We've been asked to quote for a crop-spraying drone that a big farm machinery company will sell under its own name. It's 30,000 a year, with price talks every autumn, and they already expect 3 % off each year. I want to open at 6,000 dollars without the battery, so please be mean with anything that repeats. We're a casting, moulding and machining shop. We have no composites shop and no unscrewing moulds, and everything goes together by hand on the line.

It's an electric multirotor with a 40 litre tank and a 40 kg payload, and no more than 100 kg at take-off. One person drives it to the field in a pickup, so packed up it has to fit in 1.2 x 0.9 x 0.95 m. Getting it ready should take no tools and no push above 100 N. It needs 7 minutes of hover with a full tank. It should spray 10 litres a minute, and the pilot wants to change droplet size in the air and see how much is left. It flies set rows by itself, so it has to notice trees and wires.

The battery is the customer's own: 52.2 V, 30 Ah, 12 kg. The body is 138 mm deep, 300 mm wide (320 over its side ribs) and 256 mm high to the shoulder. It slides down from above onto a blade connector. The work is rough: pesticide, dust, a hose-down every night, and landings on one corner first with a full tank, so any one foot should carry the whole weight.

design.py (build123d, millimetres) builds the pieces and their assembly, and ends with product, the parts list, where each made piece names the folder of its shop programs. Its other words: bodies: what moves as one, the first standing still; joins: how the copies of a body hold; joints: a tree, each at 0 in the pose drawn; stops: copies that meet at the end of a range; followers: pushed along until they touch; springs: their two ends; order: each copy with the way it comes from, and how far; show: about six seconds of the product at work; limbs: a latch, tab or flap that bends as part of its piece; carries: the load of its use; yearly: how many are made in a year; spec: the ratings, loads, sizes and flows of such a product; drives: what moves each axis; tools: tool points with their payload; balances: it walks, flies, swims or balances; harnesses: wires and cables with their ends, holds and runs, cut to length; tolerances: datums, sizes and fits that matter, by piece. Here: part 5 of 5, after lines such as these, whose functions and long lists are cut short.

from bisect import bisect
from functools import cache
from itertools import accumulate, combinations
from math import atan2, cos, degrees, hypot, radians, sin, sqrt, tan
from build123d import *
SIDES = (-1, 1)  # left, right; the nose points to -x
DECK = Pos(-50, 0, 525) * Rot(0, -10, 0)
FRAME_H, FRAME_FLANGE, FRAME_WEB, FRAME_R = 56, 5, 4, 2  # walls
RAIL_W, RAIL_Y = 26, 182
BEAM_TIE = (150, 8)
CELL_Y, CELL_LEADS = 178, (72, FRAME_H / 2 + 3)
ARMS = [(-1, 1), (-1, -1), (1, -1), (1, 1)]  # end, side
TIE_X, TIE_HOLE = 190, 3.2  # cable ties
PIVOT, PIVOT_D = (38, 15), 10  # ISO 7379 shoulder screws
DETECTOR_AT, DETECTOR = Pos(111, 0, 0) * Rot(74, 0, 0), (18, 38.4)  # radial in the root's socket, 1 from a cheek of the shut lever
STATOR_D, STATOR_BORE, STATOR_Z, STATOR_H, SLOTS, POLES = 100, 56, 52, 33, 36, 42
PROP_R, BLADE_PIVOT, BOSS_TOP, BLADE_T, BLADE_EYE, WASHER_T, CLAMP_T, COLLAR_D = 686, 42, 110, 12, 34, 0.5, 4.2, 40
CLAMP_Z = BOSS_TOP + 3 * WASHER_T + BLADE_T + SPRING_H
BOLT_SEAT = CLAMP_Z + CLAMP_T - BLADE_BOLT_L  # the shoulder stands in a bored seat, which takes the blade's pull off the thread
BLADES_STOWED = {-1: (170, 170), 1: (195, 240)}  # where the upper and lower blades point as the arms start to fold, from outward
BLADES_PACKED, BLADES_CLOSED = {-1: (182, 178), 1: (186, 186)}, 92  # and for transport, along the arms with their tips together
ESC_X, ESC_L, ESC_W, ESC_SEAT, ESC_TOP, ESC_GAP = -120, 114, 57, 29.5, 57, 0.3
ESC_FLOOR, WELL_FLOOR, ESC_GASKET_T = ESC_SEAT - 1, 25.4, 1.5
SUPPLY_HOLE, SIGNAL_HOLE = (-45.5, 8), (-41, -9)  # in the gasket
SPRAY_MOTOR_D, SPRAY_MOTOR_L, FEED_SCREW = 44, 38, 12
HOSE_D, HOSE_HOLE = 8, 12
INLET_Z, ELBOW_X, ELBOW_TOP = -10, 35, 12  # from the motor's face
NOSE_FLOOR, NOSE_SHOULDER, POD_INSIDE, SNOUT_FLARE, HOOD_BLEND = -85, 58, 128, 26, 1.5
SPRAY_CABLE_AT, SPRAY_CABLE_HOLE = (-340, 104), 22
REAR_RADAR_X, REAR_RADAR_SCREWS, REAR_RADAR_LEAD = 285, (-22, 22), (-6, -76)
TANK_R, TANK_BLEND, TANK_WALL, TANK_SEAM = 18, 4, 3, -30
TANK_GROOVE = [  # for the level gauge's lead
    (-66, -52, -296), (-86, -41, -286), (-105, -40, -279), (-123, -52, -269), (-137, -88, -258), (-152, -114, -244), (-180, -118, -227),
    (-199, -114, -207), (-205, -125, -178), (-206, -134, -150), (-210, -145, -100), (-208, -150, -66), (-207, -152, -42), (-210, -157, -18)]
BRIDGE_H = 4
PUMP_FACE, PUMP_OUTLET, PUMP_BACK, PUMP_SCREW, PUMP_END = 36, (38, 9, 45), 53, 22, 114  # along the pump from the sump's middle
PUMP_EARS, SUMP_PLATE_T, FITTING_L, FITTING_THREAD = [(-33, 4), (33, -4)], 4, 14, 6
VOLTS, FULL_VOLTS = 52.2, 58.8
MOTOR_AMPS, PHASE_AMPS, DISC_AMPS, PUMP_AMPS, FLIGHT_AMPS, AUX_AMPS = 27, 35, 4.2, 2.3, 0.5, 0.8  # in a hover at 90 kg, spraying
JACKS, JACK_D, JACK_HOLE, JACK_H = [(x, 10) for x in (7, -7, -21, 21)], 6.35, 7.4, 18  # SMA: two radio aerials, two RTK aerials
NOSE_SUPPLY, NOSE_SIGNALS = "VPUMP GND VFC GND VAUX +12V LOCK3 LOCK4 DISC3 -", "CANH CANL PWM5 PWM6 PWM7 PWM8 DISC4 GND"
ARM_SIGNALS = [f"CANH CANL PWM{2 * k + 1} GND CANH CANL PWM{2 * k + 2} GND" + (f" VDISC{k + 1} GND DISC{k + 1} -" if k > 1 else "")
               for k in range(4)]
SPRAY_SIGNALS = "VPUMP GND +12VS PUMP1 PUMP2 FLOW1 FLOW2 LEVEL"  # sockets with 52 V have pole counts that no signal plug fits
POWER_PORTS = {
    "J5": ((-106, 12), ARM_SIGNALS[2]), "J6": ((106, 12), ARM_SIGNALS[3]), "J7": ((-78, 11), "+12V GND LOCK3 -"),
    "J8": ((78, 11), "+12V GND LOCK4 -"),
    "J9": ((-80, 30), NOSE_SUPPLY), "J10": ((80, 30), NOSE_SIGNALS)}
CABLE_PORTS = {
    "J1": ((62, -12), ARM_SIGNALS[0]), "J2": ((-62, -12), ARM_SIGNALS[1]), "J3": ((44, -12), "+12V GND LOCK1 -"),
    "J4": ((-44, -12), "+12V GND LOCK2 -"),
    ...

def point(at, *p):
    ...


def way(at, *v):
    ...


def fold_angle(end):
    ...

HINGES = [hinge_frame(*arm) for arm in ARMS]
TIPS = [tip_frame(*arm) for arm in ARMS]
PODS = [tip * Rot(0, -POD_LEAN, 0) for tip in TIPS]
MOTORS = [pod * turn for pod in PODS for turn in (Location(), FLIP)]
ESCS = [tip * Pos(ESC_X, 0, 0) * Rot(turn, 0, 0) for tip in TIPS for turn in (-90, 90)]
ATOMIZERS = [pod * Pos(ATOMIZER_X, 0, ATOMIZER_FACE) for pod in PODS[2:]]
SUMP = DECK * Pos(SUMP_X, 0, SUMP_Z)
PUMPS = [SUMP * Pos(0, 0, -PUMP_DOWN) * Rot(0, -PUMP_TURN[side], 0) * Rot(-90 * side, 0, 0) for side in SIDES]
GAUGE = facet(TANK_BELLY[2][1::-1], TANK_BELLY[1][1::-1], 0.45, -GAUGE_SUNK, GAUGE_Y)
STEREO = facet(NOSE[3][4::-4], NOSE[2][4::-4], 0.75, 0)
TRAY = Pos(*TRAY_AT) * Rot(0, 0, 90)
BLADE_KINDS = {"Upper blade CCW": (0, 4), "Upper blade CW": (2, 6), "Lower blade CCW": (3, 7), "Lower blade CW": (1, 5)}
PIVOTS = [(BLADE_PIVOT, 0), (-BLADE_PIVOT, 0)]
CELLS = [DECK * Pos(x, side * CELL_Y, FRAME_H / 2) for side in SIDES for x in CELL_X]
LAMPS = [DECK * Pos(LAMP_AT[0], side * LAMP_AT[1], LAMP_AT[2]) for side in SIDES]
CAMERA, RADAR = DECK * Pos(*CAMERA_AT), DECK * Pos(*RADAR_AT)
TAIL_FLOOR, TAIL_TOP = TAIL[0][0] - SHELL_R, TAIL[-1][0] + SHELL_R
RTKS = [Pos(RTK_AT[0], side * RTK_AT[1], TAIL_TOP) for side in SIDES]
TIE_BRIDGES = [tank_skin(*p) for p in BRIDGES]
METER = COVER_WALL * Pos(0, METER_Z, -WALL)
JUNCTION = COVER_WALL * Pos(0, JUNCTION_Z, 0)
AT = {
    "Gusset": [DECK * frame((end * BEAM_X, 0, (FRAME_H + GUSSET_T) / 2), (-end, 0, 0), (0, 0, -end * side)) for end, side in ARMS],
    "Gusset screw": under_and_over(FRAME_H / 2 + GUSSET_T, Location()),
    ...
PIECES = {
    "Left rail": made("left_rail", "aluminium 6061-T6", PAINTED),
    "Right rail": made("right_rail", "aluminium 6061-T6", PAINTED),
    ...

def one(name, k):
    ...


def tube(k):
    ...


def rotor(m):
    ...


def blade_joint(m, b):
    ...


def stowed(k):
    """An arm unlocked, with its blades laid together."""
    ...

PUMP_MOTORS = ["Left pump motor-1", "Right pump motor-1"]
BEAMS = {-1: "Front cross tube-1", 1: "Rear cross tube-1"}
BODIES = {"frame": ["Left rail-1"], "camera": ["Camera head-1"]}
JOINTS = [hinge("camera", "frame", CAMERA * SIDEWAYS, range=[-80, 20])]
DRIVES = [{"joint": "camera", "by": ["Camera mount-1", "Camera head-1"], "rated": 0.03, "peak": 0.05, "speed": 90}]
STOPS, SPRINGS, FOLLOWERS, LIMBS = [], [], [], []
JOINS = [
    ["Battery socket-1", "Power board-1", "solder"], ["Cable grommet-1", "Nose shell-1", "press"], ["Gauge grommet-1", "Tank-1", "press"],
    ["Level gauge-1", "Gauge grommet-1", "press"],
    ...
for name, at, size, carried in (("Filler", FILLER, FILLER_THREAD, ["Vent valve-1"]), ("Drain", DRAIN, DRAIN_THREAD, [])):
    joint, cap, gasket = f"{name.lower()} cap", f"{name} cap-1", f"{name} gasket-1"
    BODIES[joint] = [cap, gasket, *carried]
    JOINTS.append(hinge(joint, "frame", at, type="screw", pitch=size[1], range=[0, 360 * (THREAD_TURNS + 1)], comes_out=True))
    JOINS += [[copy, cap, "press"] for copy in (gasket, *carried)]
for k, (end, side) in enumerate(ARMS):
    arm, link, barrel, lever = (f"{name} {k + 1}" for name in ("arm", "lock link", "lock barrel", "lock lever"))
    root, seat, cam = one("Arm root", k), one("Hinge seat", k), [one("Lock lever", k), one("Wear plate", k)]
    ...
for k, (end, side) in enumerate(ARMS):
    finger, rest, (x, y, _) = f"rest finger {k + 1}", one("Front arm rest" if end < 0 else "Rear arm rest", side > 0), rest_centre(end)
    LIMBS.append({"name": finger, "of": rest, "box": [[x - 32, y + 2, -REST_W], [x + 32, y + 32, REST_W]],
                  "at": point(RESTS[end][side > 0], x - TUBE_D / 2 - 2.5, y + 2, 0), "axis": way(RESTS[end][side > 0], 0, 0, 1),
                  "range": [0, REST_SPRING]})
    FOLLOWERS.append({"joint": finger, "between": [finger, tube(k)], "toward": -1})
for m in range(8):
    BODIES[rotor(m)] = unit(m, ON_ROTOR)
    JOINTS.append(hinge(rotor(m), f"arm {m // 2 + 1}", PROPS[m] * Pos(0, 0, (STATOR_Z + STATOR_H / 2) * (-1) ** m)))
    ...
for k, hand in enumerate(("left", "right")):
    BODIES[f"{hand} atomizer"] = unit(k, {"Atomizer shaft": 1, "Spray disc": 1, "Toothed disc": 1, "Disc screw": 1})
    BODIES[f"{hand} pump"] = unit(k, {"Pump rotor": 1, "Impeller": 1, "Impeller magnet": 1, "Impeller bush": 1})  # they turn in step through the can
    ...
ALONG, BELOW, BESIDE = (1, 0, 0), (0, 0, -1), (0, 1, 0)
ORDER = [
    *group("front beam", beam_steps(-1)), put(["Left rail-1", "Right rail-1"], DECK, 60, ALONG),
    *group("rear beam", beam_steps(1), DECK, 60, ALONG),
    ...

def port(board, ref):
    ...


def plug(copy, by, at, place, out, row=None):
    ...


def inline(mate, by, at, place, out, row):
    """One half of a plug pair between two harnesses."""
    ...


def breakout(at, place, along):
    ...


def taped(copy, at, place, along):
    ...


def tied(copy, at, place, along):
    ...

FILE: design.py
def on_bridge(n, d):
    return tied(one("Tie bridge", n), TIE_BRIDGES[n], (0, 0, BRIDGE_H + d / 2 + 0.1), ALONG)


def led(at, *places):
    return [point(at, *p) for p in places]


def braided(*via):
    return {"via": list(via), "cover": "braid"}


def cable(start, end, nets, first=1, mm2=0.14, d=3.6, load=PUMP_AMPS):
    """A cable from a row of pins, beginning at first, to pins 1 onward. The finest are screened; cores over 4.5 A are thicker."""
    rails = {"VPUMP": load, "VFC": FLIGHT_AMPS, "VAUX": AUX_AMPS, "VDISC3": DISC_AMPS, "VDISC4": DISC_AMPS, "+12V": 0.3, "+12VS": 0.2,
             "+15VL": 0.4, "+15VF": 0.8, "+15VR": 0.3}
    back = max(sum(rails.get(net, 0) for net in nets), 0.05)
    returns = iter((0.75 * back, 0.25 * back) if nets.count("GND") > 1 else (back,))  # two returns share it by their sections
    amps = [round(next(returns), 2) if net in ("GND", "LAMP") else rails.get(net, 0.05) for net in nets]
    cores = [[net, str(first + n), str(n + 1), COLOURS[n] + " 0.75 mm2" * (amps[n] > 4.5), amps[n]] for n, net in enumerate(nets) if net != "-"]
    return {"kind": f"{len(cores)}x{mm2} {'screened ' if mm2 < 0.25 else ''}robot cable", "d": d, "from": start, "to": end, "cores": cores}


def coax(start, end):
    return {"kind": "RG178 coax", "d": 1.8, "from": start, "to": end}


def supply(start, end, size, amps):
    return [["GND", f"{start}.1", f"{end}.1", f"{size} black silicone", amps],
            ["VBAT", f"{start}.2", f"{end}.2", f"{size} red silicone", amps]]


def harness(name, ends, holds, runs, wires=(), cables=(), after=None):
    return {"name": name, "after": after or BOARDS_IN["after"], "ends": ends, "holds": holds, "runs": runs,
            "wires": list(wires), "cables": list(cables)}


COLOURS = ["brown", "white", "blue", "black", "grey", "pink", "violet", "orange", "red"]
HANDS = {-1: "left", 1: "right"}
NOSE_BOARD, TAIL_BOARD = "Cable board-1", "Power board-1"
AS150 = {"by": "AS150"}
BOARDS_IN = {"after": "Power board screw-1"}
AWG18 = {"amps": 8.5}  # a Micro-Fit contact on a wire of this size


def coax_port(n):
    return plug("Radio module-1", "SMA", DECK * TRAY, (*JACKS[n], JACK_H), (0, 0, 1)) | {"keyed": "a numbered label"}


def front_supply(side, mate, facing):
    return inline(mate, "AS150", DECK, (-362, side * 76, 38), (0, facing * side, 0), (0, 0, 1))


def lance_plug(k, mate, facing):
    return inline(mate, "Micro-Fit 2x2", PODS[k], (6, 0, -205), (0, 0, facing), BESIDE) | {"body": f"arm {k + 1}"}


def arm_harness(k):
    """Laid on the bench, before the motors go on; the lower one slides over its last branch."""
    (end, side), at, pod = ARMS[k], HINGES[k], PODS[k]
    nets, front = ARM_SIGNALS[k].split(), end < 0
    ends = {"signal": port(NOSE_BOARD, f"J{k + 1}") if front else port(TAIL_BOARD, f"J{k + 3}")}
    holds = {"slot": breakout(DECK, (end * 295, side * 116, 7), (-end, side * 0.9, 0)),
             "beam": tied(BEAMS[end], DECK, (end * 285, side * BEAM_TIE[0], BEAM_TIE[1]), (0, side, 0)) | {"after": f"@arm {k + 1}"},
             "root": tied(tube(k), at, (TIE_X, 15, 0), ALONG), "tip": breakout(TIPS[k], (ESC_X - 110, 0, 0), ALONG)}
    runs = [["power", 90 if front else 115, "slot"], ["signal", 90 if front else 104, "slot"], braided("slot", 37, "beam"),
            braided("beam", 250, *led(at, (3, 6, 0), (*PIVOT, 0), (69, 10, 0)), "root"),
            braided("root", 370 if front else 345, "tip")]
    wires, cables = [], []
    for n, name in enumerate(("upper", "lower")):
        board, esc = one("ESC board", 2 * k + n), ESCS[2 * k + n]
        ends |= {f"{name} supply": port(board, "J1") | {"by": "XT90", "out": way(esc, -1, 0, 0)}, f"{name} signal": port(board, "J2")}
        level = ESC_FLOOR + ESC_GASKET_T / 2
        holds[f"{name} supply seal"] = breakout(esc, (*SUPPLY_HOLE, level), (0, 0, 1)) | {"by": one("ESC gasket", 2 * k + n)}
        runs += [["tip", 85, *led(esc, (-62, 7, 8)), f"{name} supply seal", 25, f"{name} supply"],
                 ["tip", 105, *led(esc, (-62, -8, 10), (*SIGNAL_HOLE, level)), f"{name} signal"]]
        wires += supply("power", f"{name} supply", "AWG12", MOTOR_AMPS)
        cables.append(cable("signal", f"{name} signal", [*nets[4 * n:4 * n + 2], nets[4 * n + 2] + ">PWM", "GND>RETURN"], 4 * n + 1))
    to_axle = [*led(TIPS[k], (ESC_X - 50, 0, 0), (-45, 0, 6)), *led(pod, (-8, 0, -8), (3, 0, -40))]
    if front:
        ends |= {"power": front_supply(side, f"Side harness {HANDS[side]}.front arm", 1), "radio": coax_port(k),
                 "aerial": plug(one("Radio aerial", k), "SMA", AT["Radio aerial"][k], (0, 0, -10), BELOW)}
        runs += [["radio", 145, "slot"], ["tip", 385, *to_axle, "aerial"]]
        cables.append(coax("radio", "aerial"))
    else:
        ends |= {"power": port(TAIL_BOARD, f"J{k + 1}") | AS150, "atomizer": lance_plug(k, f"Atomizer lead {HANDS[side]}.plug", 1)}
        runs.append(["tip", 424, *to_axle, *led(pod, (4, 0, -95), (4.5, 0, -155)), "atomizer"])
        cables.append(cable("signal", "atomizer", nets[8:], 9, 0.5, 4))
    ends |= {name: ends[name] | BOARDS_IN for name in ("signal", "power", "radio") if name in ends}
    return harness(f"Arm harness {k + 1}", ends, holds, runs, wires, cables, after=f"@ESC {2 * k + 2}")


def atomizer_lead(k):
    ends = {"plug": lance_plug(k, f"Arm harness {k + 1}.atomizer", -1),
            "motor": plug(one("Atomizer motor", k - 2), "lead", ATOMIZERS[k - 2], (10, 0, SPRAY_MOTOR_L), (1, 0, 1.5))}
    return harness(f"Atomizer lead {HANDS[ARMS[k][1]]}", ends, {}, [["plug", 124, *led(PODS[k], (-6, 6, -242), (-40, 7, -268)), "motor"]],
                   cables=[cable("plug", "motor", ARM_SIGNALS[k].split()[8:], mm2=0.5, d=4)], after="@atomizer 2")


def motor_lead(m):
    ends = {"esc": port(one("ESC board", m), "J3") | {"by": "black Powerpole 3", "out": way(ESCS[m], *ALONG)},
            "windings": plug(one("Stator", m), "lead", MOTORS[m], (-17.5, 39.5, STATOR_Z - 4.5), BELOW, (-1, -0.3, 0)) | {"pitch": 4.7}}
    wires = [[phase, f"esc.{n}", f"windings.{n}", "AWG12 black silicone", PHASE_AMPS] for n, phase in enumerate("UVW", 1)]
    return harness(f"Motor lead {m + 1}", ends, {}, [["esc", 68 if m % 2 else 61, "windings"]], wires)

def side_harness(side):
    """Inside a side rail: a front arm's supply, a signal cable, a positioning aerial's coax and, on the left, the rear radar's cable."""
    rail, right = f"{HANDS[side].title()} rail-1", side > 0
    ends = {"power": port(TAIL_BOARD, f"J{2 - right}") | AS150, "tail": port(TAIL_BOARD, f"J{9 + right}") | AWG18,
            "nose": port(NOSE_BOARD, f"J{7 + right}") | AWG18,
            "front arm": front_supply(side, f"Arm harness {2 - right}.power", -1),
            "aerial": plug(one("RTK aerial", right), "SMA", RTKS[right], (0, 0, -10), BELOW), "receiver": coax_port(2 + right)}
    holds = {"rear": breakout(DECK, (297, side * 80, 2), (-1, side * 0.7, 0)), "rail": taped(rail, DECK, (90, side * RAIL_Y, 15),
            (-1, 0, 0)),
             "front": breakout(DECK, (-297, side * 80, 2), (-1, -side * 0.7, 0))}
    bend = lambda end: led(DECK, (end * 273, side * 120, -2), (end * 271, side * 165, 4), (end * 256, side * (RAIL_Y + 1), 7),
                           (end * 235, side * RAIL_Y, 8))
    runs = [["power", 120, "rear"], ["tail", 82, "rear"], ["aerial", 105, "rear"], braided("rear", 298, *bend(1), "rail"),
            braided("rail", 466, *bend(-1)[::-1], "front"),
            ["front", 115 if right else 195, "front arm"], ["front", 76, "nose"], ["front", 95, "receiver"]]
    cables = [cable("tail", "nose", NOSE_SIGNALS.split(), d=4.8) if right else cable("tail", "nose", NOSE_SUPPLY.split(), mm2=0.25, d=6.2,
            load=2 * PUMP_AMPS), coax("aerial", "receiver")]
    if not right:
        ends |= {"radar": plug("Rear radar-1", "lead", Pos(REAR_RADAR_X, 0, TAIL_FLOOR), (REAR_RADAR_LEAD[0], -43, -13), (0, -1, 0)),
                 "radar port": port(NOSE_BOARD, "J10") | {"fitted_in_place": True}}
        runs += [["radar", 115, (REAR_RADAR_X + REAR_RADAR_LEAD[0], REAR_RADAR_LEAD[1], TAIL_FLOOR), "rear"], ["front", 47, "radar port"]]
        cables.append(cable("radar port", "radar", CABLE_PORTS["J10"][1].split()))
    return harness(f"Side harness {HANDS[side]}", ends, holds, runs, supply("power", "front arm", "AWG8", 2 * MOTOR_AMPS), cables)


def unit_lead(name, board, ref, end, run, d=3.6, holds=None, after=None):
    """A lead that is threaded at an earlier step gets its housing when the boards are in."""
    nets = (CABLE_PORTS if board == NOSE_BOARD else POWER_PORTS)[ref][1].split()
    ends = {"board": port(board, ref) | (BOARDS_IN | {"fitted_in_place": True} if after else {}), "unit": end}
    return harness(name, ends, holds or {}, [["board", *run, "unit"]], cables=[cable("board", "unit", nets, d=d)], after=after)


def detector_lead(k):
    """From the arm's root across the hinge, beside the arm harness."""
    (end, side), at = ARMS[k], HINGES[k]
    board, ref = (NOSE_BOARD, f"J{3 + k}") if end < 0 else (TAIL_BOARD, f"J{5 + k}")
    sensor = plug(one("Arm detector", k), "lead", AT["Arm detector"][k], (-2.5, 0, DETECTOR[0] + 2), (-1, 0, 0))
    floor = taped(BEAMS[end], DECK, (end * 284, side * 130, -21), (0, side, 0))
    return unit_lead(f"Detector lead {k + 1}", board, ref, sensor,
                     [115 if end < 0 else 145, point(DECK, end * 300, side * 104, -13), "floor", 212,
                      *led(at, (3, 10, 12), (38, 22, 10), (69, 4, 12), (92, -15, 9))], 2.9,
                     {"floor": floor | {"after": f"@arm {k + 1}"}}, one("Arm detector", k))


def load_cell_harness():
    ends, holds, runs = {"board": port(NOSE_BOARD, "J11")}, {}, [["board", 105, "left"], ["board", 140, "right"]]
    for n, cell in enumerate(CELLS):
        side = SIDES[n // 2]
        ends[f"cell {n + 1}"] = plug(one("Load cell", n), "lead", cell, (-4, side * 7, 6.5), (-1, side * 0.7, 0))
    for side, hand in HANDS.items():
        holds[hand] = taped(BEAMS[-1], DECK, (-292, side * CELL_LEADS[0], CELL_LEADS[1]), ALONG)
        holds[f"{hand} rail"] = taped(f"{hand.title()} rail-1", DECK, (-60, side * 191, FRAME_H / 2 + 1.6), ALONG)
        along_rail = led(DECK, (-254, side * 120, 34), (-240, side * 160, 35), (-200, side * 178, 34), (-174, side * 191, 33),
                         (-135, side * 193, 31))
        runs += [[hand, 218, *along_rail[:-1], f"cell {side + 2}"], [hand, 313, *along_rail, f"{hand} rail", 105, f"cell {side + 3}"]]
    nets = CABLE_PORTS["J11"][1].split()
    return harness("Load cell harness", ends, holds, runs, cables=[cable("board", f"cell {n + 1}", nets[4 * n:4 * n + 4], 4 * n + 1, d=3)
                                                                   for n in range(4)])


def spray_cables():
    """They part at the tank's front right corner; the second stays on the tank when that is lifted out."""
    nets, load = SPRAY_SIGNALS.split(), 2 * PUMP_AMPS
    half = lambda mate, up: inline(mate, "M17 8", DECK, (-224, 130, -158), (-0.3 * up, 0, up), BESIDE)
    nose = harness("Spray lead", {"board": port(NOSE_BOARD, "J12") | AWG18, "plug": half("Spray cable.plug", 1)},
                   {"grommet": breakout(DECK, (*SPRAY_CABLE_AT, NOSE_FLOOR), BELOW) | {"by": "Cable grommet-1"}},
                   [["board", 185, *led(DECK, (-334, 104, -2), (-340, 114, -40)), "grommet"],
                    ["grommet", 175, *led(DECK, (-318, 88, -112), (-275, 84, -92), (-250, 112, -82)), "plug"]],
                   cables=[cable("board", "plug", nets, mm2=0.25, d=6, load=load)])
    ends = {"plug": half("Spray lead.plug", -1), "adapter": plug("Tank adapter-1", "lead", JUNCTION, (42, 2, 9), ALONG)}
    holds = {"front": on_bridge(2, 6), "rear": on_bridge(3, 6)}
    runs = [["plug", 100, "front", 89, "rear", 168, (14, 132, 254), (45, 104, 256), "adapter"]]
    return [nose, harness("Spray cable", ends, holds, runs, cables=[cable("plug", "adapter", nets, mm2=0.25, d=6, load=load)],
                          after="@tank")]


def gauge_lead():
    """Up the groove in the tank's left side, aft under the rail, and down behind the pump cover."""
    run = [390, *led(DECK, *TANK_GROOVE[3:-2]), "front", 166, "rear", 330, (22, -142, 480), (28, -124, 430), (30, -118, 330), (45, -110, 270)]
    return tank_lead("Level gauge lead", -1, 10, plug("Level gauge-1", "lead", DECK * GAUGE, (-9.5, 0, 10), (-1, 0, 0)), run,
                     ["+12VS", "GND", "LEVEL"], {"front": on_bridge(0, 3.6), "rear": on_bridge(1, 3.6)}, 0.14, 3.6)


def tank_lead(name, side, y, end, run, nets, holds=None, mm2=0.34, d=4):
    """From a pump or a sensor, through the pump cover, to a sealed socket of the adapter."""
    ends = {"unit": end, "adapter": plug("Tank adapter-1", f"M8 {len(nets)}", JUNCTION, (side * 42, y, 9),
                                         (side, 0, 0)) | {"keyed": "a numbered label"}}
    return harness(name, ends, holds or {}, [["unit", *run, "adapter"]], cables=[cable("unit", "adapter", nets, mm2=mm2, d=d)],
                   after="Pump foot screw-1")


def hoses(n):
    """Pump to flow meter, and on along the rail, through hinge, arm and lower axle to the atomizer."""
    side, k, pod = SIDES[n], n + 2, PODS[n + 2]
    rail, hose = f"{HANDS[side].title()} rail-1", [{"kind": "white PU hose", "d": HOSE_D, "from": "inlet", "to": "outlet"}]
    meter = lambda up: plug("Flow meter-1", "fitting", METER, (side * PUMP_OUTLET[2], up * 32, -12), (0, up, 0))
    pump = plug(one("Hose fitting", n), "fitting", AT["Hose fitting"][n], (0, 0, FITTING_L), (0, 0, 1))
    elbow = plug(one("Inlet elbow", n), "fitting", ATOMIZERS[n], (ELBOW_X, 0, ELBOW_TOP), (0, 0, 1))
    holds = {"rail": tied(rail, DECK, (140, side * (RAIL_Y + RAIL_W / 2 + 4.3), -24), ALONG),
             "root": tied(tube(k), HINGES[k], (TIE_X, -18.5, 0), ALONG)}
    runs = [["inlet", 275, (33, side * 70, 425), (37, side * 160, 478), (50, side * 196, 503), "rail"],
            ["rail", 365, *led(DECK, (185, side * 201, -14), (238, side * 184, -12), (262, side * 188, -11)),
             *led(HINGES[k], (3, 5, -side * 11), (38, 2, 0), (69, -4, 0)), "root"],
            ["root", 925, *led(TIPS[k], (ESC_X - 110, 0, 16), (ESC_X, 0, 18)),
             *led(pod, (-35, 0, 10), (-8, 0, -18), (-3.5, 0, -60), (-2.8, 0, -160), (-4, -3, -234), (-36, 0, -273), (-45, 0, -305)),
             "outlet"]]
    return [harness(f"Pump hose {HANDS[side]}", {"inlet": pump, "outlet": meter(-1) | {"after": "Pump foot screw-1"}}, {},
                    [["inlet", 81 if n else 70, "outlet"]], cables=hose, after=f"@pump {n + 1}"),
            harness(f"Spray hose {HANDS[side]}", {"inlet": meter(1), "outlet": elbow}, holds, runs, cables=hose, after="@atomizer 2")]


HARNESSES = [
    *map(side_harness, SIDES), *map(arm_harness, range(4)), *map(motor_lead, range(8)), *map(atomizer_lead, (2, 3)),
    *map(detector_lead, range(4)),
    load_cell_harness(), *spray_cables(), gauge_lead(), *hoses(0), *hoses(1),
    *[unit_lead(f"Lamp lead {HANDS[side]}", NOSE_BOARD, f"J{5 + n}", plug(one("Work lamp", n), "lead", LAMPS[n], (18.3, -side * 8, 30),
                                                                          (1, -side, 0)), [105], 3.2)
      for n, side in enumerate(SIDES)],
    unit_lead("Radar lead", NOSE_BOARD, "J9", plug("Radar base-1", "lead", RADAR, (0, 0, 1), BELOW), [175, point(DECK, -362, -10, 40)]),
    unit_lead("Camera lead", NOSE_BOARD, "J13", plug("Camera mount-1", "lead", CAMERA, (30, 0, 0), ALONG), [90]),
    unit_lead("Stereo camera lead", NOSE_BOARD, "J14", plug("Stereo camera-1", "lead", DECK * STEREO, (0, 0, 0), BELOW), [150]),
    *[tank_lead(f"Pump lead {HANDS[side]}", side, -10, plug(PUMP_MOTORS[n], "lead", PUMPS[n], (25, 0, PUMP_END - 7), ALONG),
                [110, (45, side * 108, 252)], ["VPUMP", "GND", f"PUMP{n + 1}"])
      for n, side in enumerate(SIDES)],
    tank_lead("Flow meter lead", 1, 14, plug("Flow meter-1", "lead", METER, (58, -10, -11), ALONG),
              [150, (31, 108, 300), (45, 110, 271)], ["+12VS", "GND", "FLOW1", "FLOW2"]),
]



def running(turns, spray):
    senses = {m: 1 if "CCW" in name else -1 for name, motors in BLADE_KINDS.items() for m in motors}
    return {rotor(m): 360 * turns * sense for m, sense in senses.items()} | {f"{hand} {what}": -360 * spray for hand in ("left", "right")
                                                                             for what in ("pump", "atomizer")}


def packing(word):
    return {name: angle for k in range(4) for name, angle in stowed(k).items() if word in name}


def parked(turns):
    return {name: running(turns, 0)[name] + angle for name, angle in packing("rotor").items()}


def swung(end):
    return {f"arm {k + 1}": fold_angle(end) for k, arm in enumerate(ARMS) if arm[0] == end}


def tucked():
    """All blades pushed in along their arms, as the rear arms fold."""
    pose = parked(5)
    for m in range(8):
        end, side = ARMS[m // 2]
        pose[rotor(m)] += side * (BLADES_PACKED[end][m % 2] - BLADES_STOWED[end][m % 2])
        pose |= {blade_joint(m, 0): BLADES_CLOSED, blade_joint(m, 1): -BLADES_CLOSED}
    return pose


def bolt_fits(face, level):
    """Each blade bolt's shoulder stands in the bell and in the clamp at once."""
    return {"datums": [[BLADE_PIVOT, PIVOT_D - 2, face], [BLADE_PIVOT, 0, level]],
            "features": [{"at": [*p, level], "size": "H7", "position": 0.03} for p in PIVOTS]}


product = {
    "name": "Agricultural spraying drone, 40 litres, eight coaxial rotors",
    "yearly": 30000,
    "pieces": PIECES,
    "bodies": BODIES,
    "joins": JOINS,
    "joints": JOINTS,
    "stops": STOPS,
    "springs": SPRINGS,
    "followers": FOLLOWERS,
    "limbs": LIMBS,
    "drives": DRIVES,
    "tools": [{"on": "Tank-1", "at": point(DECK, TANK_SEAM, 0, 0), "payload_kg": 40}],
    "balances": True,  # it flies
    "order": ORDER,
    "harnesses": HARNESSES,
    "tolerances": {"Motor bell": bolt_fits(BOSS_TOP, BOLT_SEAT + 2), "Blade clamp": bolt_fits(CLAMP_Z, CLAMP_Z + 2)},
    "carries": [{"on": ["Tank-1"], "newtons": 400}],
    "spec": {"grams": 50000, "volts": VOLTS,  # 38 kg and the 12 kg battery
             "loads": [{"joint": "lock lever 1", "newtons": 90},
                       {"on": "Motor mount-1", "newtons": 400, "way": way(PODS[0], 0, 0, 1)}],  # one arm's full thrust
             "flows": [{"of": "water", "in": point(SUMP, 0, 0, 20), "out": point(pump * Pos(*PUMP_OUTLET), -2, 0, 0), "bore": 5}
                       for pump in PUMPS]},  # hoses go on to the discs
    "show": [{"move": running(1, 0) | {"camera": -50}, "seconds": 1}, {"move": running(5, 8), "seconds": 3.2, "steady": True},
             {"move": parked(5) | packing("lever"), "seconds": 0.7}, {"move": packing("blade") | packing("link"), "seconds": 0.7},
             {"move": swung(-1), "seconds": 1}, {"move": swung(1) | tucked(), "seconds": 1}],
}
